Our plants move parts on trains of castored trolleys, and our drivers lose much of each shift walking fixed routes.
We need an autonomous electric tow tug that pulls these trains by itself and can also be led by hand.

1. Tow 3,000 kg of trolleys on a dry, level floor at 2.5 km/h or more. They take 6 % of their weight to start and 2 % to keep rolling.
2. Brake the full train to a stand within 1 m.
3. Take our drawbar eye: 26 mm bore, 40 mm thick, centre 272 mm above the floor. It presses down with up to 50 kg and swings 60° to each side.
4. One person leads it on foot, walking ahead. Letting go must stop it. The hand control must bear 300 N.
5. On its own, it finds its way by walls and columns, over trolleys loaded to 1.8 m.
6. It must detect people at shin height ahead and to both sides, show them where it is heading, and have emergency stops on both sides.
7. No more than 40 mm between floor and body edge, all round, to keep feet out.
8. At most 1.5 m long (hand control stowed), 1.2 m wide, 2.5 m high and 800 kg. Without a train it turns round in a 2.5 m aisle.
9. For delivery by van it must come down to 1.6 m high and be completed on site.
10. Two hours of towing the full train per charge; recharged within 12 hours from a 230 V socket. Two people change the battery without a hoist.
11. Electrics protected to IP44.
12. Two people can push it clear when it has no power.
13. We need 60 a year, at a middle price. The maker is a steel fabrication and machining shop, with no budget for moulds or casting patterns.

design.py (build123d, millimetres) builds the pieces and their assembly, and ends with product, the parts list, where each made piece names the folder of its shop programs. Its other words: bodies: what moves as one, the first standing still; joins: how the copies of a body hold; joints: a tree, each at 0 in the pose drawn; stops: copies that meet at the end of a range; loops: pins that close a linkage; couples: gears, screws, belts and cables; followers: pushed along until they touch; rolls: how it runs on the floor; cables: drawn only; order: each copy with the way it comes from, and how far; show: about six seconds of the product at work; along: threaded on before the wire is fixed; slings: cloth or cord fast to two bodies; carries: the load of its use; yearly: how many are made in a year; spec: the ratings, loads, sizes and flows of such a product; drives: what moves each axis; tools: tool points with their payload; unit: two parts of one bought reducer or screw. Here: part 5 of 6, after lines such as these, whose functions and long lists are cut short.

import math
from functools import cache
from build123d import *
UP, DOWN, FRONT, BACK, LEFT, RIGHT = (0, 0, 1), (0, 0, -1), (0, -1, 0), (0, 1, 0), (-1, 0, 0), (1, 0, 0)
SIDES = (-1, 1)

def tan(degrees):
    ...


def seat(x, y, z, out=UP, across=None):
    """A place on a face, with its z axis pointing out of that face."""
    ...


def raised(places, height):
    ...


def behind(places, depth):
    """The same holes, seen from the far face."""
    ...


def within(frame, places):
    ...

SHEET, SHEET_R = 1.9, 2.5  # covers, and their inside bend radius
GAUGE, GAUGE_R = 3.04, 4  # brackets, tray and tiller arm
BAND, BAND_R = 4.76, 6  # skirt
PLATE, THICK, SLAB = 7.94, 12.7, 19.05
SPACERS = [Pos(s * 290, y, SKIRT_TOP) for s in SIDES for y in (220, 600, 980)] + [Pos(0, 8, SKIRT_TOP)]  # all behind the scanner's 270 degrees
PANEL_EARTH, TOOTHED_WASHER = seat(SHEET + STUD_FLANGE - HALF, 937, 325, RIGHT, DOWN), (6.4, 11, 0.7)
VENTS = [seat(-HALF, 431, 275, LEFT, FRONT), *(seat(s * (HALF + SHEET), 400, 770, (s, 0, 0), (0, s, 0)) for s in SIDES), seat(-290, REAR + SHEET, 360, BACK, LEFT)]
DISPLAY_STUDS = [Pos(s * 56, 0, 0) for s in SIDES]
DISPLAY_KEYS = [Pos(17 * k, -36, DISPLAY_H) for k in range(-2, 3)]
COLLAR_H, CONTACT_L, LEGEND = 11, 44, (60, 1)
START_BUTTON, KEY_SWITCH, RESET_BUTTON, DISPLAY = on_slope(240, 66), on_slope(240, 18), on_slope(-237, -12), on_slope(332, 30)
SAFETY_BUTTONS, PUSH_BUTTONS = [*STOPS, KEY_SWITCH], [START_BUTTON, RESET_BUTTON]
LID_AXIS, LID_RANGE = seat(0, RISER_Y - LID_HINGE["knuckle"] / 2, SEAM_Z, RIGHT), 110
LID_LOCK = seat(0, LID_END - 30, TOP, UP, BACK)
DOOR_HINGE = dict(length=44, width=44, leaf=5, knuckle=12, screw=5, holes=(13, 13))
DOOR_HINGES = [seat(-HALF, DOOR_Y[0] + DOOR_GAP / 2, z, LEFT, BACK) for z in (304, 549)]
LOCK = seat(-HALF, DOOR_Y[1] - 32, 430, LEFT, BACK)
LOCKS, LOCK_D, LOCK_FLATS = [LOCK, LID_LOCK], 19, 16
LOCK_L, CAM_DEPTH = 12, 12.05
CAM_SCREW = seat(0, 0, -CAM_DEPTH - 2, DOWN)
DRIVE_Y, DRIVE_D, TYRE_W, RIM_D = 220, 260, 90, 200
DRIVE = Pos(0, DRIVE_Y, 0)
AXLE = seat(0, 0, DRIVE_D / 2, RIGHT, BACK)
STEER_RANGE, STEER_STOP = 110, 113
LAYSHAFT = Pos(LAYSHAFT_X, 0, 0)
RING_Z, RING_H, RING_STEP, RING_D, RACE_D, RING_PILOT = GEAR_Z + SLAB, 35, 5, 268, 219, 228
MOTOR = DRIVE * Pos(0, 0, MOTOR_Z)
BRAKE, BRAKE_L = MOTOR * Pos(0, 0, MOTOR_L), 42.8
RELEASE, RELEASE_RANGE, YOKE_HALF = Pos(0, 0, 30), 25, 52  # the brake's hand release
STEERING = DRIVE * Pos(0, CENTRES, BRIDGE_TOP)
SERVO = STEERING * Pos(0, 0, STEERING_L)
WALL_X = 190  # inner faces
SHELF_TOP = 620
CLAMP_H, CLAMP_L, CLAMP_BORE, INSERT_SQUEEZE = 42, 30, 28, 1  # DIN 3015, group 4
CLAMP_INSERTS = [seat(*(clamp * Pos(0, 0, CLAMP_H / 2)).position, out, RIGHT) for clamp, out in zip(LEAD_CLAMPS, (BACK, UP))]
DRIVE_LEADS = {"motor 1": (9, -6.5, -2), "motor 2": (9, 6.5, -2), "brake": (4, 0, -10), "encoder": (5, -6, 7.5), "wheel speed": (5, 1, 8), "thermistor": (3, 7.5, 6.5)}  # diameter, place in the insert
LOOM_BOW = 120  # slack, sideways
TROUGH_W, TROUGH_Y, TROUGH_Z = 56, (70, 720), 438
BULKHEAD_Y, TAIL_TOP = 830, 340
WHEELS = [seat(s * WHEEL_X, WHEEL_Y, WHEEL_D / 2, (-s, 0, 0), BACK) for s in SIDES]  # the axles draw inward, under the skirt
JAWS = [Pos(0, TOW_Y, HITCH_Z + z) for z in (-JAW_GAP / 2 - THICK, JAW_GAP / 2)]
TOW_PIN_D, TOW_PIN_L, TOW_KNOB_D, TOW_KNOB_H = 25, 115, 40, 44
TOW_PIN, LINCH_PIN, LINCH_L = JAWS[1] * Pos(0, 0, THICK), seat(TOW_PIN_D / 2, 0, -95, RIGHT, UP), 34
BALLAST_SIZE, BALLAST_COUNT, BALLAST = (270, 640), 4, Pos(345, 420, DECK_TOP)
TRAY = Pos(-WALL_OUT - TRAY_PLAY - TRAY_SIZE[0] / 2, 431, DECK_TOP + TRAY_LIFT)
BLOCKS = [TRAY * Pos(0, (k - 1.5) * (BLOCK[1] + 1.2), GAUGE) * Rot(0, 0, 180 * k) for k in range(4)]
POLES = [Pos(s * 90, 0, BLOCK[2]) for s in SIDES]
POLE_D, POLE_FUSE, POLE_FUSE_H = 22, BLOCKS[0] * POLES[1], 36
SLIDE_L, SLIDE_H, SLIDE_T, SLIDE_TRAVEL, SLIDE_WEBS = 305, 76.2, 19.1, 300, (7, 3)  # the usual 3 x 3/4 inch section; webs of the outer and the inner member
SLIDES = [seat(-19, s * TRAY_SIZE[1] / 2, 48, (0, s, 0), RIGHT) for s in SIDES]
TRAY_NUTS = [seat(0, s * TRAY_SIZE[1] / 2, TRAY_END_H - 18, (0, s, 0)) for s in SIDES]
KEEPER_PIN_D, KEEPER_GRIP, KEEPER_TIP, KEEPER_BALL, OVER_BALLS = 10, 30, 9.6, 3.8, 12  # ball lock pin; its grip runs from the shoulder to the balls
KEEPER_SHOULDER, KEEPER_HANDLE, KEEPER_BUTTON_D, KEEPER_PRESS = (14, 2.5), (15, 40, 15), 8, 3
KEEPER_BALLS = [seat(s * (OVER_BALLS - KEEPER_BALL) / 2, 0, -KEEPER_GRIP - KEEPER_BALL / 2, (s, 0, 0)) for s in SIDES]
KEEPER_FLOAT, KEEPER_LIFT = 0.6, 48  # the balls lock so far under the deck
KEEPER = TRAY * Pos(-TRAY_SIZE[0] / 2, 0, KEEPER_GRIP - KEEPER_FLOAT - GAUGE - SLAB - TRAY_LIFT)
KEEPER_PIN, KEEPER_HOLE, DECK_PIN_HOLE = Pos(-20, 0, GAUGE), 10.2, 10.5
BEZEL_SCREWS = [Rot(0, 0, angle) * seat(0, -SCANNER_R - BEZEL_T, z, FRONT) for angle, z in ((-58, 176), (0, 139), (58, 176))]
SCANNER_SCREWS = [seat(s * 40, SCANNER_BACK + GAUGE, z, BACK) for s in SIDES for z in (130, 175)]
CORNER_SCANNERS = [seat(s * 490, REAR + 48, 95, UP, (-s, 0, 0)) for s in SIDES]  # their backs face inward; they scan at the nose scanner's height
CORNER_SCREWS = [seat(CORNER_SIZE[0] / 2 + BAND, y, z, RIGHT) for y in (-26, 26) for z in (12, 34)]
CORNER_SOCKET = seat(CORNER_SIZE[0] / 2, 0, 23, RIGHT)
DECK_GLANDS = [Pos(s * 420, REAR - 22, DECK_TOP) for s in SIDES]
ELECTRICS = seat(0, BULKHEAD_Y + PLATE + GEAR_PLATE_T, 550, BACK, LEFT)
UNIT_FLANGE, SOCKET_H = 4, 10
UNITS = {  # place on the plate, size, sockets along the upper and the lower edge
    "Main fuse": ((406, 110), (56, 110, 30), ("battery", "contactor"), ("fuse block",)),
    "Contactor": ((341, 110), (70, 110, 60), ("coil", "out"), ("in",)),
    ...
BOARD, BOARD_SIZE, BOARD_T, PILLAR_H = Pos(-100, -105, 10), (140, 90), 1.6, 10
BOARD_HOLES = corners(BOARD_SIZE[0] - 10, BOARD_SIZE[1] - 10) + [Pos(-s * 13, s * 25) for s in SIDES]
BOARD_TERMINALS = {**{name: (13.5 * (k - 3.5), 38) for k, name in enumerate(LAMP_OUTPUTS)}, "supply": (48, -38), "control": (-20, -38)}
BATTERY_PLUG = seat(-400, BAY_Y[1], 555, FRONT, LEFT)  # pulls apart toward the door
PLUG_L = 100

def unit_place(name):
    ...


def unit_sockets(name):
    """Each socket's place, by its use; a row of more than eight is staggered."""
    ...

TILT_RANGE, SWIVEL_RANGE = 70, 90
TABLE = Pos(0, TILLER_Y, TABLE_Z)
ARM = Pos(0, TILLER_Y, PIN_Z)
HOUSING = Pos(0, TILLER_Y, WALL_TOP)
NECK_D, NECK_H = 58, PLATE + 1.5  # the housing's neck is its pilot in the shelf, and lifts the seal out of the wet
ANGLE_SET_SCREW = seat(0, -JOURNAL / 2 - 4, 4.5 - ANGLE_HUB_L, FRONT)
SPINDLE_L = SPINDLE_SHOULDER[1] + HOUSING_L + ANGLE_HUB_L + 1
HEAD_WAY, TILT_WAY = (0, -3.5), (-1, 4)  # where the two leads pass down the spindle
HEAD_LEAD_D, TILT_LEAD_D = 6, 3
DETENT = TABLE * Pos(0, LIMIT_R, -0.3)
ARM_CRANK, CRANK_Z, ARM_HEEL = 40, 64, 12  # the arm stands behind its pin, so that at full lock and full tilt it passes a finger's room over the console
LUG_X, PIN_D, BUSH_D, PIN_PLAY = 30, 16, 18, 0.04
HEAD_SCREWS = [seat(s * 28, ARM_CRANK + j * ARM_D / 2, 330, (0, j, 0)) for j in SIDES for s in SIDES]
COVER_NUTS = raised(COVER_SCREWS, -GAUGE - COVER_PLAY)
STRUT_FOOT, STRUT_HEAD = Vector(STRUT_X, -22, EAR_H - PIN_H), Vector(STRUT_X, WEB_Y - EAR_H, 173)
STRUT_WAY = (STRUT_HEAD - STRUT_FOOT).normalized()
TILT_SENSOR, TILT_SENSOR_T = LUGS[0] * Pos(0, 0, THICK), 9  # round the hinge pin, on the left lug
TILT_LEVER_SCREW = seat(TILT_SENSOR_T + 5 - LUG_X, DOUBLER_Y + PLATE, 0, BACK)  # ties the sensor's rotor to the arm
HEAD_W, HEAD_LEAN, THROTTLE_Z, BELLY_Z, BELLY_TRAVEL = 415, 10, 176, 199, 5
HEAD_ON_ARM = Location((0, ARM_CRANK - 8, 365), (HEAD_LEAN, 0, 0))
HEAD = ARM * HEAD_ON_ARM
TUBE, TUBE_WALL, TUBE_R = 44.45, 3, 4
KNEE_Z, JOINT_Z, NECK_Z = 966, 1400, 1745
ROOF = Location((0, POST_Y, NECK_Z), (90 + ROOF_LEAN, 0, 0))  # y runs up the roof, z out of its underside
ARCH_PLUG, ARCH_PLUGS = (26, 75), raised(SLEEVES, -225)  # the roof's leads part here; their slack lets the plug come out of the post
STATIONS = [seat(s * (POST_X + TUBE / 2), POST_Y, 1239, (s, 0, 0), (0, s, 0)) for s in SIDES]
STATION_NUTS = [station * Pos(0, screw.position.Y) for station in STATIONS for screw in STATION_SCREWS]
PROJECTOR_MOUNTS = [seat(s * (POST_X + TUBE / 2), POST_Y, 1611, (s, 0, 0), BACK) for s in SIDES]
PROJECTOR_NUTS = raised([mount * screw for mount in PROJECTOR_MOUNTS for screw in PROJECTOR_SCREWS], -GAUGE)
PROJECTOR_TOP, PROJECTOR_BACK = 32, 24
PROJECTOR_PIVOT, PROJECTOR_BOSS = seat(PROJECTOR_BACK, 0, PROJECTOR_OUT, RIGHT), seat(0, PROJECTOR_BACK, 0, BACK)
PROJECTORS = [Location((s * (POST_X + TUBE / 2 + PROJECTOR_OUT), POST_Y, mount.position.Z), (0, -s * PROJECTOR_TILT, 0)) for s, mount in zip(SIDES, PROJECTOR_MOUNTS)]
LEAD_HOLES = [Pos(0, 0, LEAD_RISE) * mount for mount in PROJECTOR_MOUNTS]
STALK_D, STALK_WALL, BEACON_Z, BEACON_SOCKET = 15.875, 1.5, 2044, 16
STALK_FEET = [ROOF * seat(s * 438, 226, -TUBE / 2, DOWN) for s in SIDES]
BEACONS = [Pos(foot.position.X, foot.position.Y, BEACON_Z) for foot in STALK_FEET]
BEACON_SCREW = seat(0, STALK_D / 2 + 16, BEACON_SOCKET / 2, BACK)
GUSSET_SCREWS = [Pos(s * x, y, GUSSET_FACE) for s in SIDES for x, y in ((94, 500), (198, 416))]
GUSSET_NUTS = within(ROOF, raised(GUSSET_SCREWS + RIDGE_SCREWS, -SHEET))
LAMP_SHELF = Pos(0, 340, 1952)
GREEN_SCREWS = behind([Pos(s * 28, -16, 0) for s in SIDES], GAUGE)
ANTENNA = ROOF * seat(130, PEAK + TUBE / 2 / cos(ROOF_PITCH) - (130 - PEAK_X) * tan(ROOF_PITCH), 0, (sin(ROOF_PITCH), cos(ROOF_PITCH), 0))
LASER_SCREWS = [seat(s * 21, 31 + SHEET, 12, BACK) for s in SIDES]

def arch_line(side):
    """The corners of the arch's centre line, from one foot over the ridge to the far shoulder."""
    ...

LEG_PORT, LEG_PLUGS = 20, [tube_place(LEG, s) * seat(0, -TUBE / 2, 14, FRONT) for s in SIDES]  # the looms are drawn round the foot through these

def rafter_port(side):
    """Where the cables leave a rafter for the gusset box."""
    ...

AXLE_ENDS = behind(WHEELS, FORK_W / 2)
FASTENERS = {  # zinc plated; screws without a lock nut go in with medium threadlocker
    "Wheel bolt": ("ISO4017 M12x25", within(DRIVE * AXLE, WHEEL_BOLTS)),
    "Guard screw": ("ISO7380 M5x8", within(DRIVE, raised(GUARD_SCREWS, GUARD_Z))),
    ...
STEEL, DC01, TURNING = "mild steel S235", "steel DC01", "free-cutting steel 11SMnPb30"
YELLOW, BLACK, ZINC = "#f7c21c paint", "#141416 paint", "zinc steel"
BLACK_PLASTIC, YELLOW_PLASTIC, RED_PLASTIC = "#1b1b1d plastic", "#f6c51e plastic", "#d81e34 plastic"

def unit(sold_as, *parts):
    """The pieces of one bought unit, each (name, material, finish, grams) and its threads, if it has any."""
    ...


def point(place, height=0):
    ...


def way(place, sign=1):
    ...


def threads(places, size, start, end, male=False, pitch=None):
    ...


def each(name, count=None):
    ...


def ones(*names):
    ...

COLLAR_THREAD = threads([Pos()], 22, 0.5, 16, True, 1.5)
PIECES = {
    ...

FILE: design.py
    **unit("sealed battery charger 85-265 V to 24 V 25 A, class II, fused, with drive-inhibit contact", ("Charger", "aluminium", "aluminium", 3000)),
    **unit("isolated DC converter 24 V to 24 V 150 W, fused", ("Converter", "aluminium", "aluminium", 450)),
    **unit("Ethernet hub 24 V 3 W", ("Ethernet switch", "aluminium", "grey paint", 250)),
    **unit("Wi-Fi and satellite receiver 24 V 5 W", ("Radio", "aluminium", "grey paint", 200)),
    **unit("horn 24 V 6 W", ("Horn", "ABS", BLACK_PLASTIC, 120)),
    **unit("hexagon standoff M3 x 10, male 6", ("Board pillar", "brass", "nickel", 2, threads([Pos()], 3, 0, 7) + threads([Pos()], 3, PILLAR_H, PILLAR_H + 6, True))),
    **unit("safety laser scanner 24 V 8 W, 270 degrees", ("Scanner body", "aluminium", YELLOW, 2300, threads(SCANNER_SCREWS, 6, GAUGE, GAUGE + 12)),
           ("Scanner display", "PC", "#2b2018 plastic", 20), ("Scanner hood", "PC", "#0c0c0e plastic", 350),
           ("Scanner bezel", "PC", BLACK_PLASTIC, 5), ("Bezel screw head", "stainless steel 304", "stainless steel", 0.3)),
    **unit("short-range safety laser scanner 24 V 4 W, 270 degrees", ("Corner scanner body", "aluminium", YELLOW, 450, threads(CORNER_SCREWS, 5, BAND, BAND + 10)),
           ("Corner scanner hood", "PC", "#0c0c0e plastic", 100)),
    **unit("cable gland M12 x 1.5 for a 5 mm lead", ("Deck gland", "PA6", BLACK_PLASTIC, 4, threads([Pos()], 12, 0, 8, True, 1.5))),
    **unit("die-cast hinge 44 x 44, M5", ("Post leaf", "zinc", BLACK, 35), ("Door leaf", "zinc", BLACK, 28)),
    **unit("stainless butt hinge 50 x 30, M3", ("Console leaf", "stainless steel 304", "#77787c paint", 18), ("Lid leaf", "stainless steel 304", BLACK, 13)),
    **unit("cam lock 19 x 12, cranked cam 44", ("Lock barrel", "zinc", "chrome", 16, threads([Pos()], LOCK_D, 0, LOCK_L, True, 1)), ("Lock cam", "steel", ZINC, 14),
           ("Lock plug", "zinc", "chrome", 10, threads([CAM_SCREW], 5, 0.1, 8)),
           ("Lock nut", "steel", ZINC, 4, threads([Pos()], LOCK_D, -3, 0, False, 1))),
    **unit("sealed IEC appliance inlet C14, 10 A, screwed, IP54 with its cord or cap", ("Mains inlet", "PA6 V0", BLACK_PLASTIC, 12)),
    **unit("emergency stop legend disc 60", ("Stop legend", "PVC", "#e6dc1e plastic", 3)),
    **unit("emergency stop button 22 mm, 40 mm head, twist release", ("Stop collar", "PA6", YELLOW_PLASTIC, 14, COLLAR_THREAD), ("Stop button", "PA6", RED_PLASTIC, 14)),
    **unit("push button 22 mm, green", ("Start collar", "PA6", BLACK_PLASTIC, 24, COLLAR_THREAD), ("Start button", "PC", "#109a5a plastic", 4)),
    **unit("push button 22 mm, raised, metal", ("Reset collar", "PA6", BLACK_PLASTIC, 24, COLLAR_THREAD), ("Reset button", "aluminium", "aluminium", 10)),
    **unit("key selector 22 mm, off, manual and automatic", ("Key switch", "zinc", "chrome", 45, COLLAR_THREAD), ("Switch key", "PA6", BLACK_PLASTIC, 15)),
    **unit("contact block with ring nut for 22 mm buttons, two contacts", ("Contact block", "PA6", "grey plastic", 32, threads([Pos()], 22, 0, 16, False, 1.5))),
    **unit("thin lock nut M22 x 1.5", ("Button nut", "brass", "nickel", 8.5, threads([Pos()], 22, -4, 0, False, 1.5))),
    **unit("open grommet for a 12 mm hole in a 3 mm wall", ("Post grommet", "rubber EPDM", "black rubber", 0.6)),
    **unit("blind grommet for a 20 mm hole in a 3 mm wall", ("Leg plug", "rubber EPDM", "black rubber", 2.3)),
    **unit("two-lead grommet for a 16 mm bore", ("Spindle grommet", "rubber EPDM", "black rubber", 3)),
    **unit("open grommet for a 25 mm hole in a 3 mm wall", ("Rafter grommet", "rubber EPDM", "black rubber", 1.6)),
    **unit("open grommet for a 20 mm hole in 2 mm sheet", ("Gusset grommet", "rubber EPDM", "black rubber", 1.1)),
    **unit("CAN display 3.5 inch with five keys, 24 V 3 W", ("Display", "PC", "#a9adb8 plastic", 275), ("Display shell", "PC", "#3a3b3e plastic", 25, threads(DISPLAY_STUDS, 4, 0, 10, True)),
           ("Display screen", "glass", "#3d4043 plastic", 18), ("Display key", "PC", BLACK_PLASTIC, 0.5)),
    **unit("sealed ball bearing 6005-2RS, 25 x 47 x 12, greased for life", ("Spindle bearing outer", "bearing steel", "steel", 55), ("Spindle bearing inner", "bearing steel", "steel", 25)),
    **unit("rotary shaft seal 30 x 47 x 7, type AS, nbr", ("Spindle seal", "rubber NBR", "black rubber", 15.8)),
    **unit("EPDM edge profile with wiper lip for 2 mm sheet, joined to a ring", ("Turntable seal", "rubber EPDM", "black rubber", 13)),
    "Dowel": {"bought": "ISO2338 8x50"},
    **unit("spring ball plunger M8, 30 N", ("Centre detent", "mild steel", "blackened steel", 5, threads([Pos()], 8, 0, 16, True)), ("Detent ball", "hardened steel", "steel", 0.4)),
    **unit("thin lock nut M8", ("Detent nut", ZINC, ZINC, 3, threads([Pos()], 8, -4, 0))),
    "Circlip": {"bought": "circlip DIN 471 for a 25 mm shaft", "material": "spring steel", "finish": "blackened steel", "grams": 1.8, "flexible": True},
    "Bore circlip": {"bought": "circlip DIN 472 for a 47 mm bore", "material": "spring steel", "finish": "blackened steel", "grams": 7.5, "flexible": True},
    **unit("absolute encoder 24 V, two channels, hollow shaft 25", ("Angle sensor", "aluminium", "aluminium", 150), ("Angle ring", "steel", "steel", 120, threads([ANGLE_SET_SCREW], 4, 0, 4))),
    **unit("Hall angle sensor 24 V, two opposed channels, hollow shaft 16 with lever", ("Tilt sensor", "PBT", BLACK_PLASTIC, 10),
           ("Tilt rotor", "aluminium", BLACK, 11, threads([TILT_SENSOR.inverse() * TILT_LEVER_SCREW], 4, PLATE, PLATE + 10))),
    **unit("flanged composite bush 16 x 18 x 12, flange 24", ("Hinge bush", "mild steel strip with sintered bronze and PTFE lining", "tin-plated steel", 6.3)),
    **unit("cable saddle M5", ("Cable saddle", "PA6", BLACK_PLASTIC, 4, threads([Pos()], 5, SHEET, SHEET + 11))),
    **unit("gas spring 8/18, stroke 60, length 205, 800 N, extension oil-damped to 25 mm/s, ball sockets on class 8.8 cone-neck studs", ("Ball stud", ZINC, ZINC, 10.7, threads([Pos()], 6, 0, 14, True)),
           ("Gas spring tube", STEEL, "black paint", 81), ("Gas spring rod", "steel C35", "chrome", 52)),

    **unit("tiller head 24 V with sprung butterfly throttle, belly button, horn and speed switches",
           ("Tiller head", "PA6-GF30", "#202022 plastic", 1500, threads(within(HEAD_ON_ARM.inverse(), HEAD_SCREWS), 6, GAUGE, 19)), ("Throttle", "PA6-GF30", YELLOW_PLASTIC, 150),
           ("Belly button", "PA6", RED_PLASTIC, 80), ("Horn button", "PA6", YELLOW_PLASTIC, 15), ("Speed switch", "PA6", YELLOW_PLASTIC, 10)),
    **unit("navigation laser scanner 24 V 4 W", ("Laser base", "aluminium", "#1d252c paint", 200, threads(LASER_SCREWS, 4, SHEET, SHEET + 10)), ("Laser head", "PC", "#7c0a16 plastic", 70)),
    **unit("amber LED beacon 24 V 3 W, pole mount", ("Beacon base", "PC", BLACK_PLASTIC, 80, threads([BEACON_SCREW], 5, 0, 16)), ("Beacon lens", "PC", "#f07c0c plastic", 45)),
    **unit("green LED status lamp 24 V 3 W", ("Green lamp base", "PC", BLACK_PLASTIC, 130, threads(GREEN_SCREWS, 4, GAUGE, GAUGE + 12)), ("Green lamp lens", "PC", "#62b85a plastic", 40),
           ("Lamp screw head", "stainless steel 304", "stainless steel", 0.3)),
    **unit("blue LED warning spot 24 V 10 W", ("Blue spot", "aluminium", BLACK, 480, threads([Pos()], 8, -14, 0, True)), ("Blue spot lens", "PC", "#9fdcff plastic", 50)),
    **unit("clear LED flasher 24 V 3 W", ("Clear lamp", "PC", "#c9d6dc plastic", 50)),
    **unit("Wi-Fi and satellite puck antenna, M12 x 1 stud", ("Antenna", "ASA", BLACK_PLASTIC, 60, threads([Pos()], 12, 0, 10, True, 1))),
    **unit("red LED line projector 24 V 5 W", ("Line projector", "aluminium", BLACK, 130, threads([PROJECTOR_BOSS], 6, GAUGE, 14)), ("Projector lens", "PC", "#f0705a plastic", 6)),
    **unit("slim emergency stop station with reset, 2 NC, lead leaving its back at 45 degrees", ("Stop station", "PA6", YELLOW_PLASTIC, 70), ("Station button", "PA6", RED_PLASTIC, 10)),
    **{name: {"bought": size, "finish": ZINC, **({"material": ZINC} if "washer" in size else {})} for name, (size, _) in FASTENERS.items()},
}
for name in ("Station nut", "Projector nut", "Gusset nut", "Arm cover nut"):
    PIECES[name]["set"] = True
PIECES["Ridge screw"]["finish"] = BLACK

GEARBOX_FIXED = [*ones("Gearbox case", "Hub seal"), *each("Layshaft taper bearing", 2), *each("Hub taper bearing", 2)]
HEAD_FIXED = [*ones("Tiller head", "Horn button"), *each("Speed switch", 2)]
BODIES = {
    "chassis": ["Deck-1"],
    "drive unit": [*GEARBOX_FIXED, *ones("Input bearing", "Gear guard", "Ring gear", "Slewing inner ring", "Traction stator", "Stop ring", "Brake body", "Traction encoder"), *each("Motor bearing", 2),
                   *each("Dowel", 2), *each("Guard screw"), *each("Case bolt"), *each("Motor bolt"), *each("Brake screw"), *each("Encoder screw"),
                   "Lead bracket-1", "Lead clamp-2", "Clamp insert-2", *each("Lead bracket screw"), *each("Drive clamp screw")],
    "brake release": ["Release lever-1"],
    "drive wheel": [*ones("Wheel hub", "Drive rim", "Drive tyre"), *each("Wheel bolt")],
    "layshaft": ["Layshaft-1"],
    "traction rotor": ones("Traction rotor", "Input pinion", "Brake disc", "Encoder disc"),
    "steering pinion": ones("Steering output", "Pinion key", "Steering pinion", "Pinion washer", "Pinion screw"),
    "steering rotor": ones("Steering rotor", "Steering sun"),
    "left wheel": ["Wheel centre-1", "Wheel tread-1"],
    "right wheel": ["Wheel centre-2", "Wheel tread-2"],
    "turntable": [*ones("Turntable", "Spindle", "Spindle grommet", "Circlip", "Angle ring", "Hub set screw", "Limit pin", "Tilt sensor", "Inner spacer", "Strut ear", "Ball stud", "Stud nut"), *each("Spindle bearing inner", 2),
                  *each("Hinge lug", 2), *each("Hinge bush", 2), *each("Spindle screw"), *each("Lug screw"), *each("Tilt sensor screw")],
    "tiller": [*ones("Tiller arm", "Arm doubler", "Arm cover", "Hinge pin", "Cable saddle", "Saddle screw", "Tilt rotor", "Tilt lever screw"), "Strut ear-2", "Ball stud-2", "Stud nut-2", *HEAD_FIXED, *each("Thrust washer"),
               *each("Pin washer"), *each("Pin screw"), *each("Head screw"), *each("Arm cover nut", 2), *each("Arm cover screw")],
    "strut rod": ["Gas spring rod-1"],
    "strut tube": ["Gas spring tube-1"],
    "throttle": ["Throttle-1"],
    "belly button": ["Belly button-1"],
    "tow pin": ["Tow pin-1"],
    "linch pin": ["Linch pin-1"],
    "battery": [*ones("Battery tray", "Battery strap", "Tray keeper", "Pole fuse"), *each("Battery", len(BLOCKS)), *each("Bow handle", 2), *each("Slide inner", 2), *each("Tray nut", 2),
                *each("Strap screw"), *each("Tray screw")],
    "keeper pin": ones("Keeper pin", "Keeper handle"),
    "keeper button": ["Keeper button-1"],
    "left keeper ball": ["Keeper ball-1"],
    "right keeper ball": ["Keeper ball-2"],
    "door": [*ones("Battery door", "Lock barrel", "Lock nut", "Vent"), *each("Vent nut", 2), *each("Vent screw", 2), *each("Door leaf", 2), *each("Door hinge nut"), *each("Door hinge screw")],
    "door lock": ones("Lock plug", "Lock cam", "Cam screw"),
    "lid": [*ones("Top lid", "Lid stud", "Lid seal", "Check nut"), "Bow handle-3", "Check washer-2", "Lock barrel-2", "Lock nut-2", *each("Lid leaf", 2), *each("Lid hinge nut"), *each("Lid hinge screw")],
    "lid lock": ["Lock plug-2", "Lock cam-2", "Cam screw-2"],
    "detent ball": ["Detent ball-1"],
}


def joined(kind, first, *others):
    return [[first, other, kind] for other in others]


def arch_welds(hand, k):
    chains = ([f"Arch foot-{k}", f"Arch leg-{k}", f"{hand} lower post-1"], [f"Post sleeve-{k}", *ones(f"{hand} upper post", f"{hand} shoulder", f"{hand} rafter", "Ridge")],
              [f"Stalk flange-{k}", f"Beacon stalk-{k}", f"{hand} shoulder-1"], ["Gusset box-1", f"{hand} rafter-1"])
    return [[a, b, "weld"] for chain in chains for a, b in zip(chain, chain[1:])]


WALLS = each("Chassis wall", 2)
VENTED = ones("Battery door", "Left cheek", "Right cheek", "Rear cover")
JOINS = [
    *joined("weld", "Deck-1", *WALLS, *each("Wheel cheek", 4), *each("Wheel cover", 2), *ones("Rear plate", "Wheel well")),
    *(weld for plate in ones("Drive plate", "Tiller shelf", "Bulkhead", "Rear plate", "Arch beam") for weld in joined("weld", plate, *WALLS)),
    *joined("weld", "Drive plate-1", *each("Steering stop", 2)),
    *(weld for plate in ones("Bay cheek", "Bay wall") for weld in joined("weld", plate, "Deck-1", WALLS[0])),
    *joined("weld", "Battery tray-1", "Tray keeper-1", *each("Bow handle", 2)), ["Bow handle-3", "Top lid-1", "weld"],
    *joined("weld", "Hitch plate-1", *each("Hitch jaw", 2)),
    *joined("weld", "Skirt plate-1", "Skirt front-1", *each("Skirt side", 2)),
    *joined("weld", "Skirt front-1", *each("Skirt side", 2)),
    *joined("weld", "Console slope-1", *ones("Left cheek", "Right cheek", "Console recess")),
    *joined("weld", "Arch beam-1", *each("Lid rest", 2)),
    *joined("weld", "Turntable-1", *ones("Strut ear", "Limit pin")),
    *joined("weld", "Tiller arm-1", "Strut ear-2", "Arm doubler-1"),
    [WALLS[1], "Cable trough-1", "weld"], ["Nose cover-1", "Nose top-1", "weld"], ["Left panel-1", "Door strike-1", "weld"],
    ["Lid stud-1", "Top lid-1", "weld"], ["Earth stud-1", "Left panel-1", "weld"],
    *arch_welds("Left", 1), *arch_welds("Right", 2), ["Laser plinth-1", "Ridge-1", "weld"],
    *([block, "Battery tray-1", "rests"] for block in each("Battery", len(BLOCKS))),  # the strap also holds them down
    ["Circlip-1", "Spindle-1", "snap"], ["Bore circlip-1", "Spindle housing-1", "snap"], ["Spindle grommet-1", "Spindle-1", "press"],
    *joined("press", "Left panel-1", *each("Left panel nut"), *each("Post hinge nut"), *each("Inlet nut")),
    *([nut, "Battery tray-1", "weld"] for nut in each("Tray nut", 2)),
    *joined("press", "Right panel-1", *each("Right panel nut")),
    *joined("press", "Nose cover-1", *each("Hatch nut")),
    *joined("press", "Battery door-1", *each("Door hinge nut")),
    *([nut, "Arm cover-1", "stake"] for nut in each("Arm cover nut", 2)),
    *joined("press", "Gusset cover-1", *each("Lamp bracket nut"), *each("Clear lamp nut")),
    *joined("press", "Console slope-1", *each("Riser hinge nut")),
    *joined("press", "Top lid-1", *each("Lid hinge nut")),
    *([nut, VENTED[k // 2], "press"] for k, nut in enumerate(each("Vent nut"))),
    *joined("press", "Rear top-1", *each("Fuse hatch nut")), *joined("press", "Rear cover-1", *each("Sill nut")),
    ["Drip rail-1", "Rear top-1", "weld"], ["Hatch gasket-1", "Fuse hatch-1", "glue"],
    ["Hinge seal-1", "Console slope-1", "glue"], ["Lid seal-1", "Top lid-1", "glue"], ["Door seal-1", "Left panel-1", "glue"], *joined("glue", "Rear top-1", *each("Foot seal", 2)),
    *([f"Foot seal-{k}", f"Arch foot-{k}", "glue"] for k in (1, 2)),
    *([f"Post seal-{k}", f"{hand} {tube} post-1", "glue"] for k, hand in enumerate(("Left", "Right"), 1) for tube in ("lower", "upper")),
    *([copy, f"{hand} {tube}-1", "stake"] for nut, tube in (("Station nut", "lower post"), ("Projector nut", "upper post"), ("Gusset nut", "rafter"))
      for copy, hand in zip(each(nut, 4), ("Left", "Left", "Right", "Right"))),
    *([nut, "Ridge-1", "stake"] for nut in each("Gusset nut", len(GUSSET_NUTS))[len(GUSSET_SCREWS):]),
    *joined("press", "Mains inlet-1", *ones("Inlet cap", "Inlet boot")), ["Edge trim-1", "Electrical plate-1", "clamp"], ["Pole fuse-1", "Battery-1", "clamp"],
    *joined("press", "Spindle housing-1", *each("Spindle bearing outer", 2), "Spindle seal-1"), ["Turntable seal-1", "Nose top-1", "glue"],
    ["Dowel-1", "Gearbox case-1", "press"], ["Dowel-2", "Slewing inner ring-1", "press"],
    ["Traction rotor-1", "Input pinion-1", "press"],  # on the bench, before the brake: the shaft's bare upper end stands on the anvil, so no bearing takes the force
    *joined("press", "Traction rotor-1", *ones("Brake disc", "Encoder disc")),  # they slide on to driving flats
    ["Steering rotor-1", "Steering sun-1", "press"],  # the gearbox's own clamp hub, on a flat
    ["Hinge lug-1", "Hinge bush-1", "press"], ["Hinge lug-2", "Hinge bush-2", "press"],  # bushes and bearings are drawn at their fitted size
]


def joint(name, kind, on, moves, place, **more):
    return {"name": name, "type": kind, "on": on, "moves": moves, "at": point(place), "axis": way(place), **more}


ACROSS = seat(0, 0, 0, RIGHT)
BALLS_IN = dict.fromkeys(("left keeper ball", "right keeper ball"), (OVER_BALLS - KEEPER_PIN_D) / 2)
JOINTS = [
    joint("steering", "hinge", "chassis", "drive unit", DRIVE * Pos(0, 0, RING_Z + RING_H / 2), range=[-STEER_RANGE, STEER_RANGE]),
    joint("traction", "hinge", "drive unit", "drive wheel", DRIVE * AXLE),
    joint("layshaft", "hinge", "drive unit", "layshaft", DRIVE * LAYSHAFT * Pos(0, 0, 240)),
    joint("traction rotor", "hinge", "drive unit", "traction rotor", MOTOR),
    joint("brake release", "hinge", "drive unit", "brake release", BRAKE * RELEASE * ACROSS, range=[0, RELEASE_RANGE], holds_by=["Brake body-1", "Release lever-1"]),
    joint("steering pinion", "hinge", "chassis", "steering pinion", STEERING),
    joint("steering rotor", "hinge", "chassis", "steering rotor", SERVO),
    joint("left wheel", "hinge", "chassis", "left wheel", WHEELS[0]),
    joint("right wheel", "hinge", "chassis", "right wheel", Pos(WHEELS[1].position) * ACROSS),
    joint("tiller swivel", "hinge", "chassis", "turntable", HOUSING, range=[-SWIVEL_RANGE, SWIVEL_RANGE], holds_by=["Detent ball-1", "Turntable-1"]),
    joint("tiller tilt", "hinge", "turntable", "tiller", ARM * ACROSS, range=[0, TILT_RANGE], holds_by="hand"),  # at full tilt the strut gives 21 N m, 17 when old and cold, against 11.4
    joint("strut swing", "hinge", "turntable", "strut rod", ARM * Pos(STRUT_FOOT) * ACROSS),  # both its ends are balls
    joint("strut stroke", "slide", "strut rod", "strut tube", ARM * seat(*STRUT_HEAD, STRUT_WAY)),
    joint("throttle", "hinge", "tiller", "throttle", HEAD * Pos(0, 0, THROTTLE_Z) * ACROSS, range=[-30, 30], holds_by="hand"),
    joint("belly button", "slide", "tiller", "belly button", HEAD * seat(0, 0, BELLY_Z, DOWN), range=[0, BELLY_TRAVEL], holds_by=["Tiller head-1", "Belly button-1"]),
    joint("tow pin", "slide", "chassis", "tow pin", JAWS[1], range=[0, TOW_PIN_L + 5], after={"linch pin": LINCH_L + 40}, comes_out=True, holds_by="hand"),
    joint("linch pin", "slide", "tow pin", "linch pin", TOW_PIN * LINCH_PIN, range=[0, LINCH_L + 40], loose=True),  # its sprung ball keeps it in
    joint("door", "hinge", "chassis", "door", DOOR_HINGES[0] * seat(0, 0, DOOR_HINGE["knuckle"] / 2, FRONT), range=[0, 180], after={"door lock": 90}, holds_by="hand"),
    joint("door lock", "hinge", "door", "door lock", LOCK * seat(0, 0, 0, DOWN), range=[0, 90], holds_by=["Lock barrel-1", "Lock plug-1"]),
    joint("battery tray", "slide", "chassis", "battery", TRAY * SLIDES[0] * seat(0, 0, SLIDE_T / 2, LEFT), range=[0, SLIDE_TRAVEL],
          after={"door lock": 90, "door": 180, **BALLS_IN, "keeper pin": KEEPER_LIFT}, holds_by=["Slide outer-1", "Slide inner-1"]),
    joint("keeper pin", "slide", "battery", "keeper pin", KEEPER * KEEPER_PIN, range=[0, KEEPER_LIFT], after={"door lock": 90, "door": 180, **BALLS_IN}, comes_out=True, holds_by="hand"),
    joint("keeper button", "slide", "keeper pin", "keeper button", KEEPER * KEEPER_PIN * seat(0, 0, KEEPER_SHOULDER[1] + KEEPER_HANDLE[2], DOWN), range=[0, KEEPER_PRESS],
          after={"door lock": 90, "door": 180}, holds_by=["Keeper handle-1", "Keeper button-1"]),
    *(joint(name, "slide", "keeper pin", name, KEEPER * KEEPER_PIN * ball, range=[0, travel], holds_by=["Keeper pin-1", *BODIES[name]])
      for (name, travel), ball in zip(BALLS_IN.items(), behind(KEEPER_BALLS, 0))),
    joint("lid", "hinge", "chassis", "lid", LID_AXIS, range=[0, LID_RANGE], after={"lid lock": 90}, holds_by="hand"),
    joint("lid lock", "hinge", "lid", "lid lock", LID_LOCK * seat(0, 0, 0, DOWN), range=[0, 90], holds_by=["Lock barrel-2", "Lock plug-2"]),
    joint("detent ball", "slide", "chassis", "detent ball", DETENT * seat(0, 0, 0, DOWN), range=[0, 1.5]),
]


# ---------------------------------------------------------------- order of assembly
def put(names, direction, travel=100):
    return {"put": [names] if isinstance(names, str) else names, "from": list(direction), "travel": travel}


def led(names, *moves):
    return {"put": [names] if isinstance(names, str) else names, "path": [list(move) for move in moves]}


def group(name, first, *steps):
    return {"group": name, "steps": [{"put": [first] if isinstance(first, str) else first}, *steps]}


def along(names, places, travel=40, then=()):
    """Puts each copy in along its own axis, those that point the same way in one step; then: the rest of its way from outside."""
    steps = {}
    for name, place in zip(names, places):
        steps.setdefault(tuple(way(place)), []).append(name)
    return [led(batch, Vector(direction) * travel, *then) if then else put(batch, direction, travel) for direction, batch in steps.items()]


def fasten(*names, then=()):
    lengths = [int((FASTENERS[name][0].split()[1] + "x15").split("x")[1]) for name in names]
    return [step for name, length in zip(names, lengths) for step in along(each(name), FASTENERS[name][1], length + 3, then)]


def vent_steps(k):
    pair, out = (2 * k + 1, 2 * k + 2), way(VENTS[k])
    return [put([f"Vent nut-{n}" for n in pair], way(VENTS[k], -1), 20), put(f"Vent-{k + 1}", out), put([f"Vent screw-{n}" for n in pair], out, 20)]


def arch_half(hand, k):
    return group(f"{hand.lower()} leg", f"Arch foot-{k}", put(f"Arch leg-{k}", UP), put(f"{hand} lower post-1", UP))


def roof_half(hand, k, side):
    return [put(f"{hand} rafter-1", (side, 0, 0)), put(f"{hand} shoulder-1", (side, 0, 0)), put(f"{hand} upper post-1", DOWN), put(f"Post sleeve-{k}", DOWN), put(f"Beacon stalk-{k}", UP),
            put(f"Stalk flange-{k}", UP)]


SLOPE_OUT, SLOPE_IN, ROOF_OUT = way(DISPLAY), way(DISPLAY, -1), way(ROOF)
ORDER = [
    group("deck", "Deck-1", put(["Wheel well-1", *each("Wheel cover", 2)], UP)),
    group("chassis frame", "Drive plate-1", put(each("Steering stop", 2), UP), put(WALLS[0], LEFT), put(WALLS[1], RIGHT), put("@deck", DOWN), put(each("Wheel cheek", 4), DOWN),
          put(ones("Bay cheek", "Bay wall"), LEFT, 400),
          put("Cable trough-1", UP, 400), put("Rear plate-1", BACK), put("Bulkhead-1", BACK, 300), put("Tiller shelf-1", UP), put("Arch beam-1", UP), put(each("Lid rest", 2), UP)),
    {"put": ["@chassis frame"]},
    group("slewing ring", ones("Slewing inner ring", "Slewing outer ring"), put("Dowel-2", UP)),
    put("@slewing ring", DOWN, 400), *fasten("Slewing bolt"), put("Centre sensor-1", DOWN, 40), put("Sensor nut-1", UP, 20),
    group("wheel gearbox", [*GEARBOX_FIXED, *ones("Layshaft", "Wheel hub")], put(ones("Drive rim", "Drive tyre"), LEFT, 200), *fasten("Wheel bolt"),
          put("Gear guard-1", UP), *fasten("Guard screw"), put("Dowel-1", UP), put("Ring gear-1", UP)),
    group("motor", [*ones("Traction stator", "Traction rotor"), *each("Motor bearing", 2)], put(ones("Input pinion", "Input bearing"), DOWN, 40),
          put("Stop ring-1", UP, 250), put(ones("Brake body", "Brake disc", "Release lever"), UP), *fasten("Brake screw"),
          put(ones("Traction encoder", "Encoder disc"), UP), *fasten("Encoder screw")),
    put("@wheel gearbox", DOWN, 400), *fasten("Case bolt"), put("@motor", UP, 600), *fasten("Motor bolt"),  # the wheel is rocked until the pinion finds its mesh
    group("steering gear", ones("Steering gearbox", "Steering output", "Steering sun"), put("Pinion key-1", BACK), put("Steering pinion-1", DOWN), *fasten("Pinion washer", "Pinion screw"),
          put(ones("Steering stator", "Steering rotor"), UP), *fasten("Servo screw")),
    put("@steering gear", UP, 550), *fasten("Gearbox screw"), put(ones("Lead clamp", "Clamp insert"), BACK, 300), *fasten("Clamp screw", then=[(0, 400, 0)]),
    put("Lead bracket-1", UP, 350), *fasten("Lead bracket screw", then=[(0, 0, 350)]), put(["Lead clamp-2", "Clamp insert-2"], UP, 200), *fasten("Drive clamp screw", then=[(0, 0, 200)]),
    put("Earth washer-1", UP), put("Earth lug-1", UP), *fasten("Earth screw"),
    *(put([f"Wheel centre-{k}", f"Wheel tread-{k}", f"Wheel bearings-{k}"], DOWN, 200) for k in (1, 2)),
    put(each("Wheel shim", 4), DOWN, 200), *along(each("Rear axle", 2), WHEELS, 200), *along(each("Axle washer"), AXLE_ENDS), *along(each("Axle nut"), AXLE_ENDS),
    group("hitch", "Hitch plate-1", put(each("Hitch jaw", 2), BACK)),
    put("@hitch", BACK), *fasten("Hitch bolt"),
    *(put(plate, RIGHT, 400) for plate in each("Ballast plate", BALLAST_COUNT)), *fasten("Ballast washer", "Ballast bolt"),
    put("Battery plug-1", LEFT, 400), *fasten("Plug screw"),
    group("tiller bearing", "Spindle housing-1", put(ones("Spindle bearing outer", "Spindle bearing inner"), UP), put(ones("Bearing spacer", "Inner spacer"), UP),
          put(["Spindle bearing outer-2", "Spindle bearing inner-2"], UP), put("Bore circlip-1", UP), put("Spindle seal-1", UP)),
    led("@tiller bearing", (0, 0, -NECK_H - 5), (0, -200, 0)), *fasten("Housing screw", then=[(0, 0, -70), (0, -250, 0)]), put(ones("Centre detent", "Detent ball"), DOWN, 30), put("Detent nut-1", UP),
    group("scanner", [*ones("Scanner body", "Scanner display", "Scanner bezel", "Scanner hood"), *each("Bezel screw head", len(BEZEL_SCREWS))], put("Scanner bracket-1", BACK), *fasten("Scanner screw")),
    put("@scanner", FRONT, 250), *fasten("Bracket screw", then=[(0, 0, 130), (0, -250, 0)]),
    put(ones("Left scanner arm", "Right scanner arm"), DOWN, 200), *fasten("Scanner arm screw"),
    *(put([f"Corner scanner body-{k}", f"Corner scanner hood-{k}"], (side, 0, 0)) for k, side in enumerate(SIDES, 1)), *fasten("Corner scanner screw"), put(each("Deck gland", 2), UP),
    group("skirt", "Skirt plate-1", put("Skirt front-1", FRONT, 200), put("Skirt side-1", LEFT), put("Skirt side-2", RIGHT)),
    put(each("Skirt spacer", len(SPACERS)), DOWN, 200), put("@skirt", DOWN, 200), *fasten("Skirt bolt"),
    group("electrics", "Electrical plate-1", put(ones(*UNITS), BACK), *fasten("Unit screw"), put(each("Board pillar", len(BOARD_HOLES)), BACK), put("Lamp board-1", BACK),
          *fasten("Board screw"), put("Edge trim-1", UP)),
    put("@electrics", BACK, 400), *fasten("Plate screw"),
    group("battery", "Battery tray-1", *along(each("Tray nut", 2), TRAY_NUTS), put(["Tray keeper-1", *each("Bow handle", 2)], LEFT),
          *(put([f"Slide outer-{k}", f"Slide inner-{k}"], (0, side, 0)) for k, side in enumerate(SIDES, 1)), *fasten("Tray screw"),
          *(put(block, UP, 300) for block in each("Battery", len(BLOCKS))), put("Battery strap-1", UP, 300), *fasten("Strap screw"), put("Pole fuse-1", UP)),
    put("@battery", LEFT, 400), *fasten("Slide screw"),
    put([*BODIES["keeper pin"], "Keeper button-1", *each("Keeper ball", 2)], UP, KEEPER_LIFT),  # with its button pressed and its balls in
    group("door", "Battery door-1", *fasten("Door hinge nut"), *vent_steps(0), put(ones("Lock barrel", "Lock plug"), LEFT), put("Lock nut-1", RIGHT),
          *(put([f"Post leaf-{k}", f"Door leaf-{k}"], LEFT) for k in (1, 2)), *fasten("Door hinge screw")),
    group("left panel", "Left panel-1", put("Door strike-1", RIGHT), put("Earth stud-1", RIGHT), *fasten("Left panel nut", "Post hinge nut", "Inlet nut"), put("Door seal-1", RIGHT),
          put("Mains inlet-1", LEFT), *fasten("Inlet screw"), put("Inlet boot-1", RIGHT), put("Inlet cap-1", LEFT),
          put("@door", LEFT), *fasten("Post hinge screw"), put("Lock cam-1", RIGHT), put("Cam screw-1", RIGHT)),
    group("right panel", "Right panel-1", *fasten("Right panel nut")),
    led("@left panel", (0, 0, 3), (0, -14, 0), (-400, 0, 0)), led("@right panel", (0, 0, 3), (0, -14, 0), (400, 0, 0)), *fasten("Panel screw", then=[(0, 0, 700)]),
    *(led(copy, (90, 0, 0), (0, 250, 0)) for copy in ("Earth washer-2", "Earth lug-2", "Earth nut-1")),
    group("nose", "Nose cover-1", put("Nose top-1", UP), *fasten("Hatch nut"), put("Turntable seal-1", UP, 20)),
    put("@nose", UP, 500), *fasten("Nose screw"),
    group("console", "Console slope-1", put("Left cheek-1", DOWN), put("Right cheek-1", DOWN), put("Console recess-1", DOWN), *fasten("Riser hinge nut"), put(each("Stop legend", 2), SLOPE_OUT),
          *(put(button, SLOPE_OUT) for button in (ones("Stop collar", "Stop button"), ["Stop collar-2", "Stop button-2"], ones("Start collar", "Start button"),
                                                  ones("Reset collar", "Reset button"), ones("Key switch", "Switch key"))),
          put(each("Contact block", len(SAFETY_BUTTONS)) + each("Button nut", len(PUSH_BUTTONS)), SLOPE_IN),
          put([*ones("Display", "Display shell", "Display screen"), *each("Display key", len(DISPLAY_KEYS))], SLOPE_OUT), *fasten("Display nut"), *vent_steps(1), *vent_steps(2), put("Hinge seal-1", BACK)),
    put("@console", UP, 800), *fasten("Console screw"),
    group("arm", "Tiller arm-1", put("Arm doubler-1", FRONT), put("Strut ear-2", FRONT),
          led([*ones("Gas spring rod", "Gas spring tube"), *each("Ball stud", 2)], (14.5, 0, 0), (0, -100, 0)), put("Stud nut-2", LEFT, 12)),
    group("hinge lug 1", "Hinge lug-1", put("Hinge bush-1", LEFT), put(ones("Tilt sensor", "Tilt rotor"), RIGHT), *fasten("Tilt sensor screw")),
    group("hinge lug 2", "Hinge lug-2", put("Hinge bush-2", RIGHT)),
    group("arm cover", "Arm cover-1", *along(each("Arm cover nut", 2), COVER_NUTS), put("Cable saddle-1", BACK), *fasten("Saddle screw")),
    group("tiller", "Turntable-1", put("Strut ear-1", UP), put("Limit pin-1", DOWN), put("Spindle-1", DOWN), *fasten("Spindle screw"), put("Spindle grommet-1", UP),
          led("@arm", (14.5, 0, 0), (0, 0, 100)), put("Stud nut-1", LEFT, 12), put("@hinge lug 1", FRONT), put("@hinge lug 2", FRONT), *fasten("Lug screw"), put(each("Thrust washer"), FRONT),
          put("Hinge pin-1", LEFT, 150), *fasten("Pin washer", "Pin screw", "Tilt lever screw"), put([*HEAD_FIXED, *ones("Throttle", "Belly button")], UP), put("@arm cover", FRONT),
          *fasten("Arm cover screw", "Head screw")),
    put("@tiller", UP, 400), put("Circlip-1", DOWN, 50), led(ones("Angle sensor", "Angle ring"), (0, 0, -50), (0, -200, 0)), *fasten("Angle sensor screw", "Hub set screw"),
    put("Nose hatch-1", FRONT), *fasten("Hatch screw"),
    group("lid", "Top lid-1", put("Lid stud-1", DOWN), put("Bow handle-3", UP), put("Lid seal-1", UP), *fasten("Lid hinge nut"), put(["Lock barrel-2", "Lock plug-2"], UP), *(put(f"{name}-2", DOWN) for name in ("Lock nut", "Lock cam", "Cam screw"))),
    put("Check strap-1", UP, 300), put("Check washer-1", UP), *fasten("Check screw"),
    put("@lid", UP), *(put([f"Console leaf-{k}", f"Lid leaf-{k}"], FRONT) for k in (1, 2)), *fasten("Riser hinge screw", "Lid hinge screw"),
    *(led(copy, (0, 0, -50), (-50, 0, 0), (0, 700, 0)) for copy in ("Check washer-2", "Check nut-1")),
    group("rear top", "Rear top-1", put("Drip rail-1", BACK), *fasten("Fuse hatch nut")), led("@rear top", (0, 20, 0), (0, 0, 300)), *fasten("Top screw"),
    arch_half("Left", 1), arch_half("Right", 2), put("@left leg", UP), put("@right leg", UP), *fasten("Arch bolt"), *along(each("Leg plug", 2), LEG_PLUGS),
    *(put([f"Arch plug-{k}", f"Plug foam-{k}"], UP, 250) for k in (1, 2)), *along(each("Station nut", 4), STATION_NUTS),
    *(put([f"Stop station-{k}", f"Station button-{k}"], (side, 0, 0)) for k, side in enumerate(SIDES, 1)), *fasten("Station screw"),
    group("lamps", "Lamp bracket-1", put(ones("Green lamp base", "Green lamp lens", "Lamp screw head"), FRONT), *fasten("Green lamp screw"), put(ones("Blue spot", "Blue spot lens"), DOWN), *fasten("Spot nut")),
    group("gusset cover", "Gusset cover-1", *fasten("Lamp bracket nut", "Clear lamp nut"), put("Gusset grommet-2", ROOF_OUT, 10), put("Clear lamp-1", ROOF_OUT), *fasten("Clear lamp screw")),
    group("roof", "Ridge-1", *roof_half("Left", 1, -1), *roof_half("Right", 2, 1), put("Gusset box-1", ROOF_OUT), put("Laser plinth-1", UP),
          *along(each("Projector nut", 4), PROJECTOR_NUTS), *along(each("Gusset nut", len(GUSSET_NUTS)), GUSSET_NUTS),
          put("Gusset grommet-1", ROOF_OUT), *along(each("Post grommet", 2), LEAD_HOLES), *along(each("Rafter grommet", 2), map(rafter_port, SIDES), 10, [Vector(ROOF_OUT) * 60]),
          put(ones("Laser base", "Laser head"), FRONT), *fasten("Laser screw"), put("Antenna-1", way(ANTENNA)),
          *(put([f"Beacon base-{k}", f"Beacon lens-{k}"], UP) for k in (1, 2)), *fasten("Beacon screw"),
          *along(each("Projector bracket", 2), PROJECTOR_MOUNTS), *fasten("Projector bracket screw"),
          *(put([f"Line projector-{k}", f"Projector lens-{k}"], FRONT) for k in (1, 2)), *fasten("Projector screw"),
          put("@gusset cover", ROOF_OUT), *fasten("Gusset screw", "Ridge screw"), put("@lamps", ROOF_OUT), *fasten("Lamp bracket screw")),
    put("@roof", UP, 150), *fasten("Sleeve lock nut", "Sleeve draw screw", "Sleeve washer", "Sleeve screw", "Sleeve side screw"),
    {"put": [*each("Foot seal", 2), *each("Post seal", 2)], "in_place": "poured"},
    group("rear cover", "Rear cover-1", *fasten("Sill nut"), *vent_steps(3)), group("fuse hatch", "Fuse hatch-1", put("Hatch gasket-1", FRONT)),
    put("@rear cover", BACK, 200), *fasten("Rear cover screw"), led("@fuse hatch", (0, 3, 0), (0, 0, -15), (0, 100, 0)), *fasten("Fuse hatch screw"),
    put("Tow pin-1", UP, 150), put("Linch pin-1", RIGHT),
]


RED_LEAD, BLACK_LEAD, GREY_LEAD, YELLOW_LEAD, BLUE_LEAD = "red rubber", "black rubber", "grey rubber", "yellow rubber", "blue rubber"
EARTH_LEAD = "green and yellow rubber"
BEND = 3.6  # radius, in diameters


def run(body, d, *spots):
    """A cable's points on one body: straight between the spots, and round each corner."""
    spots = [spot.position if isinstance(spot, Location) else Vector(spot) for spot in spots]
    ways = [(b - a).normalized() for a, b in zip(spots, spots[1:])]
    points = [(spots[0], ways[0])]
    for before, spot, after, come, go in zip(spots, spots[1:], spots[2:], ways, ways[1:]):
        back = min(BEND * d * tan(come.get_angle(go) / 2) + 1, *((spot - end).length * (0.95 if end in (spots[0], spots[-1]) else 0.49) for end in (before, after)))
        points += [(spot - come * back, come), (spot + go * back, go)]
    return [[body, [round(v, 2) for v in spot], [round(v, 4) for v in heading]] for spot, heading in [*points, (spots[-1], ways[-1])]]


def cable(d, finish, *spots, before=()):
    return {"d": d, "finish": finish, "through": [*before, *run("chassis", d, *spots)]}


def plug(place, straight=30):
    """The end of a plug in its socket, and the straight lead behind it."""
    return raised([place], SOCKET_H) + raised([place], SOCKET_H + straight)


def port(name, use):
    """The plug in one socket of a unit on the electrical plate."""
    return (unit_place(name) * unit_sockets(name)[use] * Pos(0, 0, SOCKET_H)).position


def safety(use):
    return port("Safety controller", use)


def terminal(name, ahead=20):
    """A point in front of one of the lamp board's terminals."""
    x, y = BOARD_TERMINALS[name]
    return (ELECTRICS * BOARD * Pos(x, y + math.copysign(ahead, y), BOARD_T + 3)).position


def mouth(name):
    return terminal(name, 4.6)


def jumper(d, finish, start, end, y, *onward):
    """A lead from unit to unit on the electrical plate, standing out to y."""
    return cable(d, finish, start, (start.X, y, start.Z), (end.X, y, end.Z), end, *onward)


def over_plate(end, z, y):
    """The last stretch of a cable from the front: over the plate's top edge at z, down at y, and into its socket."""
    return [(end.X, BULKHEAD_Y - 15, z), (end.X, y, z), (end.X, y, end.Z), end]


def trunk(x, z, end, top, y):
    """Back along the chassis at x and z, and up in front of the bulkhead."""
    return [(x, 745, z), (x, 745, top), *over_plate(end, top, y)]


def troughed(lane, end, y):
    """Back along the trough: seven lanes from the nose on its floor, and seven from the console over them."""
    layer, place = divmod(lane, 7)
    x, z = WALL_X - TROUGH_W + 7 + 7 * place, TROUGH_Z + 6 + 8 * layer
    entry = [(x, TROUGH_Y[0] + 30, height) for height in (SHELF_TOP + 16, z)] if layer else [(x, TROUGH_Y[0] - 30, z)]
    return [*entry, *trunk(x, z, end, 750 + 8 * layer, y)]


def lug_end(place):
    return [place * Pos(x, 0, TOOTHED_WASHER[2] + 2.5) for x in (20, 40)]


def pole(block, side, rise=0):
    return BLOCKS[block].position + POLES[side].position + Vector(0, 0, SOCKET_H + rise)


def contacts(button):
    return [button * Pos(0, 0, -SHEET - CONTACT_L - drop) for drop in (0, 24)]


def down_arch(side, first, x, y, end, top, out):
    """From a corner of the arch down inside its tubes, x and y off their centre line, to a socket on the plate."""
    line = [spot + Vector(x, y, 0) for spot in arch_line(side)[first::-1]]
    return [*line, (line[-1].X, line[-1].Y, top), (line[-1].X, 780 + x + y, top), *over_plate(end, top, out)]


def roof_lead(d, finish, spots, side, first, x, y, end, top, out, *onward):
    """A lead of the roof in two lengths, which meet at the plug in the lower post."""
    way_down = down_arch(side, first, x, y, end, top, out)
    above, below = [spot for spot in way_down[:first] if spot.Z >= JOINT_Z], way_down[first - 1:]
    inlet, outlet = (ARCH_PLUGS[SIDES.index(side)] * Pos(x, y, z) for z in (ARCH_PLUG[1], 0))
    return [cable(d, finish, *spots, *above, inlet), cable(d, finish, outlet, *below, *onward)]


def from_gusset(side, z):
    """Out of the gusset box into a rafter."""
    return [rafter_port(side) * Pos(0, 0, out) * Pos(Plane(rafter_port(side).inverse() * ROOF).z_dir * z) for out in (22, -TUBE / 2)]


def arch_side_cables(side, hand):
    k = SIDES.index(side)
    beacon, foot = BEACONS[k] * Pos(0, 0, BEACON_SOCKET), STALK_FEET[k].position
    return [
        cable(5, YELLOW_LEAD, *(STATIONS[k] * Pos(x, -drop, -depth) for x, drop, depth in ((-3, -2.5, 0), (2, 1.5, 6.7), (15.5, 12, 6.7), (15.5, 75, 6.7), (0, 130, TUBE / 2))), *down_arch(side, 1, 0, 0, safety(f"{hand} station"), 780, 975)),
        *roof_lead(3, GREY_LEAD, [*(PROJECTORS[k] * Pos(0, 0, PROJECTOR_TOP + z) for z in (0, 38)), LEAD_HOLES[k] * Pos(0, 0, -15)],
                   side, 2, 7 * side, 0, terminal(f"{hand} line"), 786, 1005, mouth(f"{hand} line")),
        *roof_lead(3, BLACK_LEAD, [beacon, foot - Vector(0, 0, 30)], side, 3, 0, 7, terminal(f"{hand} beacon"), 790, 1005, mouth(f"{hand} beacon")),
    ]


def corner_scanner_lead(side, hand):
    """Up through the deck, and inside the rear cover to the safety controller."""
    k, end = SIDES.index(side), safety(f"{hand} scanner")
    x, y = DECK_GLANDS[k].position.X, DECK_GLANDS[k].position.Y
    return cable(5, YELLOW_LEAD, *plug(CORNER_SCANNERS[k] * CORNER_SOCKET), (x, y, 160), (x, y, 350), (end.X, y, 350), (end.X, y, end.Z), end)


def motor_lead(use, finish, start, controller):
    """From its terminal to the clamp that turns with it, in a free bow to the clamp under the beam, and on to the electrical plate."""
    (d, x, y), top, end = DRIVE_LEADS[use], start.position + Vector(0, 0, SOCKET_H), port(controller, use)
    fixed, turning = ((insert * Pos(x, y)).position for insert in CLAMP_INSERTS)
    held = run("drive unit", d, top, (top.X, top.Y, max(top.Z + 12, 640)), *(turning + Vector(0, 0, z) for z in (-34, CLAMP_L / 2)))
    bow = [(x + out, DRIVE_Y + back + mitre * x, fixed.Z) for out, back, mitre in ((0, 75, -0.4), (LOOM_BOW, 195, -0.4), (LOOM_BOW, 305, 0.4), (0, 425, 0.4))]
    free = run("chassis", d, turning + Vector(0, 0, CLAMP_L / 2), (x, turning.Y, fixed.Z), *bow, fixed + Vector(0, 50, 0), *over_plate(end, fixed.Z, end.Y + 40))
    return {"d": d, "finish": finish, "through": held + free[4:]}

def battery_lead(finish, side, *spots):
    """From a pole, with slack for the tray's travel, to the plug."""
    return cable(9, finish, *(BATTERY_PLUG * Pos(PLUG_L / 2 + x, side * 14, out) for x, out in ((38, 70), (38, 13), (0, 13))), before=run("battery", 9, *spots))


TILLER_LEAD = run("tiller", HEAD_LEAD_D, *(ARM * Pos(x, ARM_CRANK + y, z) for x, y, z in ((-28, -2.6, 312), (-28, -2.6, 150), (0, -4, 90), (0, -4, 58), (0, -20, 43))))
TILLER_LEAD += run("turntable", HEAD_LEAD_D, *(TABLE * Pos(*spot) for spot in ((0, -13, 36), (0, -13, 27), (*HEAD_WAY, 9), (*HEAD_WAY, -SPINDLE_L))))
TILT_LEAD = run("turntable", TILT_LEAD_D, *(TABLE * Pos(*spot) for spot in ((TILT_SENSOR_T - LUG_X, TILT_WAY[1], 19), (*TILT_WAY, 19), (*TILT_WAY, -SPINDLE_L))))
SHELF_REAR = LAMP_SHELF * Pos(0, 40, 20)

# Rails
#   Battery 24 V 200 Ah, 25 mm2, a 150 A fuse on the plus pole, plug 175 A, main fuse 125 A. Two contactors (150 A) in series feed the power stages of both drives.
#   Key 24 V, 0.1 A, always live: from its own 2 A fuse in the fuse block through 2 x 0.5 mm2 to the key switch, and back to the key relay's coil, which returns by 1 mm2 to the traction controller's minus.
#   Traction: 42 A rated, 105 A peak, 25 mm2; the controller (110 A) reads the encoder's first output, and cuts the current back by the winding's thermistor.
#   Steering: 10 A rated, 21 A peak, 4 mm2 behind a 25 A fuse; the servo drive (25 A) reads the first outputs of its encoder and of the tiller's swivel sensor.
#   Drive logic 24 V, 1 A each behind 5 A fuses, from the key relay ahead of the contactors: both drives stay awake through a stop, and precharge before the contactors close.
#   Control 24 V, 5.8 A, from the isolated converter (10 A fuse) behind the key relay: safety controller with its sensors, the contactor coils (0.8 A) and the brake (1 A);
#     computer; Ethernet, with power for laser and radio; lamp board.
#   Lamps 24 V, 1.6 A, through the lamp board's 3 A fuse; six outputs of the safety controller switch them.
#   Charger: mains inlet to 24 V 25 A, on to its 30 A fuse and the minus stud. The inlet's earth goes to a bare stud on the left panel and a screw in the deck.
# Commands: the computer reaches both drives by CAN; the tiller head's signals come to it from the safety controller.
# In the arch the cables run in a braided sleeve, and elsewhere they are tied in looms; sleeve and ties are left out
# Stop circuit, inputs, each on a cable of its own: four stop buttons, three scanners, key, start, reset, tiller head, tilt sensor, and the charger's contact, which is open on the mains.
#   Manual drive is free only from 15 to 60 degrees of tilt; above, below, or if the tilt sensor's channels disagree, the tug brakes.
#   Motion: the second outputs of the traction encoder, the steering encoder and the swivel sensor, and the centre sensor, which proves the steering gears at each pass.
#   By these it picks each scanner's field, and trips on overspeed or a wheel that does not follow. In automatic it forbids reversing, and holds tight turns to 0.3 m/s.
# Stop circuit, outputs: torque off at each drive; each contactor's coil, with its mirror contact read back; and the brake's coil, through two relay contacts in series.
#   Scanner and tiller stops brake by the motor first, under watch; a stop button or a fault drops all five at once, and the springs close the brake.
#   The brake's cable also brings back the monitor of its hand release: while that is pulled, both drives stay off.
CABLES = [
    *({"d": 9, "finish": BLACK_LEAD, "through": run("battery", 9, pole(k, k % 2), pole(k, k % 2, 40), pole(k + 1, k % 2, 40), pole(k + 1, k % 2))} for k in range(3)),
    battery_lead(RED_LEAD, -1, pole(0, 1, POLE_FUSE_H - SOCKET_H), pole(0, 1, 87), pole(1, 0, 87)),
    battery_lead(BLACK_LEAD, 1, pole(3, 1), pole(3, 1, 59), pole(2, 0, 59), pole(2, 0, 59) + Vector(-35, -40, 0)),
    cable(9, RED_LEAD, *(BATTERY_PLUG * Pos(-PLUG_L / 2 - x, -14, 13) for x in (0, 40)), *trunk(-310, 600, port("Main fuse", "battery"), 770, 925)),
    cable(9, BLACK_LEAD, *(BATTERY_PLUG * Pos(-PLUG_L / 2 - x, 14, 13) for x in (0, 80)), *trunk(-250, 585, port("Traction controller", "minus"), 770, 950)),
    jumper(9, RED_LEAD, port("Main fuse", "contactor"), port("Contactor", "in"), 950),
    jumper(9, RED_LEAD, port("Contactor", "out"), port("Second contactor", "in"), 950),
    jumper(9, RED_LEAD, port("Second contactor", "out"), port("Traction controller", "plus"), 950),
    jumper(9, RED_LEAD, port("Main fuse", "fuse block"), port("Fuse block", "battery"), 935),
    jumper(9, RED_LEAD, port("Second contactor", "steering"), port("Fuse block", "contactor"), 968),
    jumper(3, BLACK_LEAD, port("Fuse block", "relay minus"), port("Traction controller", "relay minus"), 928),
    jumper(5, RED_LEAD, port("Fuse block", "steering"), port("Steering controller", "plus"), 935),
    jumper(5, BLACK_LEAD, port("Traction controller", "steering minus"), port("Steering controller", "minus"), 930),
    jumper(3, RED_LEAD, port("Fuse block", "traction logic"), port("Traction controller", "logic"), 944),
    jumper(3, RED_LEAD, port("Fuse block", "steering logic"), port("Steering controller", "logic"), 957),
    jumper(6, RED_LEAD, port("Charger", "plus"), port("Fuse block", "charger"), 952),
    jumper(6, BLACK_LEAD, port("Charger", "minus"), port("Traction controller", "charger minus"), 952),
    jumper(4, RED_LEAD, port("Fuse block", "converter"), port("Converter", "plus"), 962),
    jumper(4, BLACK_LEAD, port("Traction controller", "converter minus"), port("Converter", "minus"), 940),
    jumper(5, GREY_LEAD, port("Converter", "safety"), safety("supply"), 970),
    jumper(5, GREY_LEAD, port("Converter", "computer"), port("Navigation computer", "supply"), 990),
    jumper(5, GREY_LEAD, port("Converter", "lamps"), terminal("supply", 24), 920, mouth("supply")),
    jumper(5, GREY_LEAD, port("Converter", "Ethernet"), port("Ethernet switch", "supply"), 930),
    jumper(5, YELLOW_LEAD, safety("contactor"), port("Contactor", "coil"), 978),
    jumper(5, YELLOW_LEAD, safety("second contactor"), port("Second contactor", "coil"), 985),
    jumper(4, YELLOW_LEAD, safety("charger"), port("Charger", "inhibit"), 999),
    jumper(5, YELLOW_LEAD, safety("traction"), port("Traction controller", "torque off"), 973),
    jumper(5, YELLOW_LEAD, safety("steering"), port("Steering controller", "torque off"), 966),
    jumper(5, BLUE_LEAD, port("Steering controller", "CAN out"), port("Traction controller", "CAN"), 945),
    jumper(5, BLUE_LEAD, port("Navigation computer", "CAN"), port("Steering controller", "CAN in"), 995),
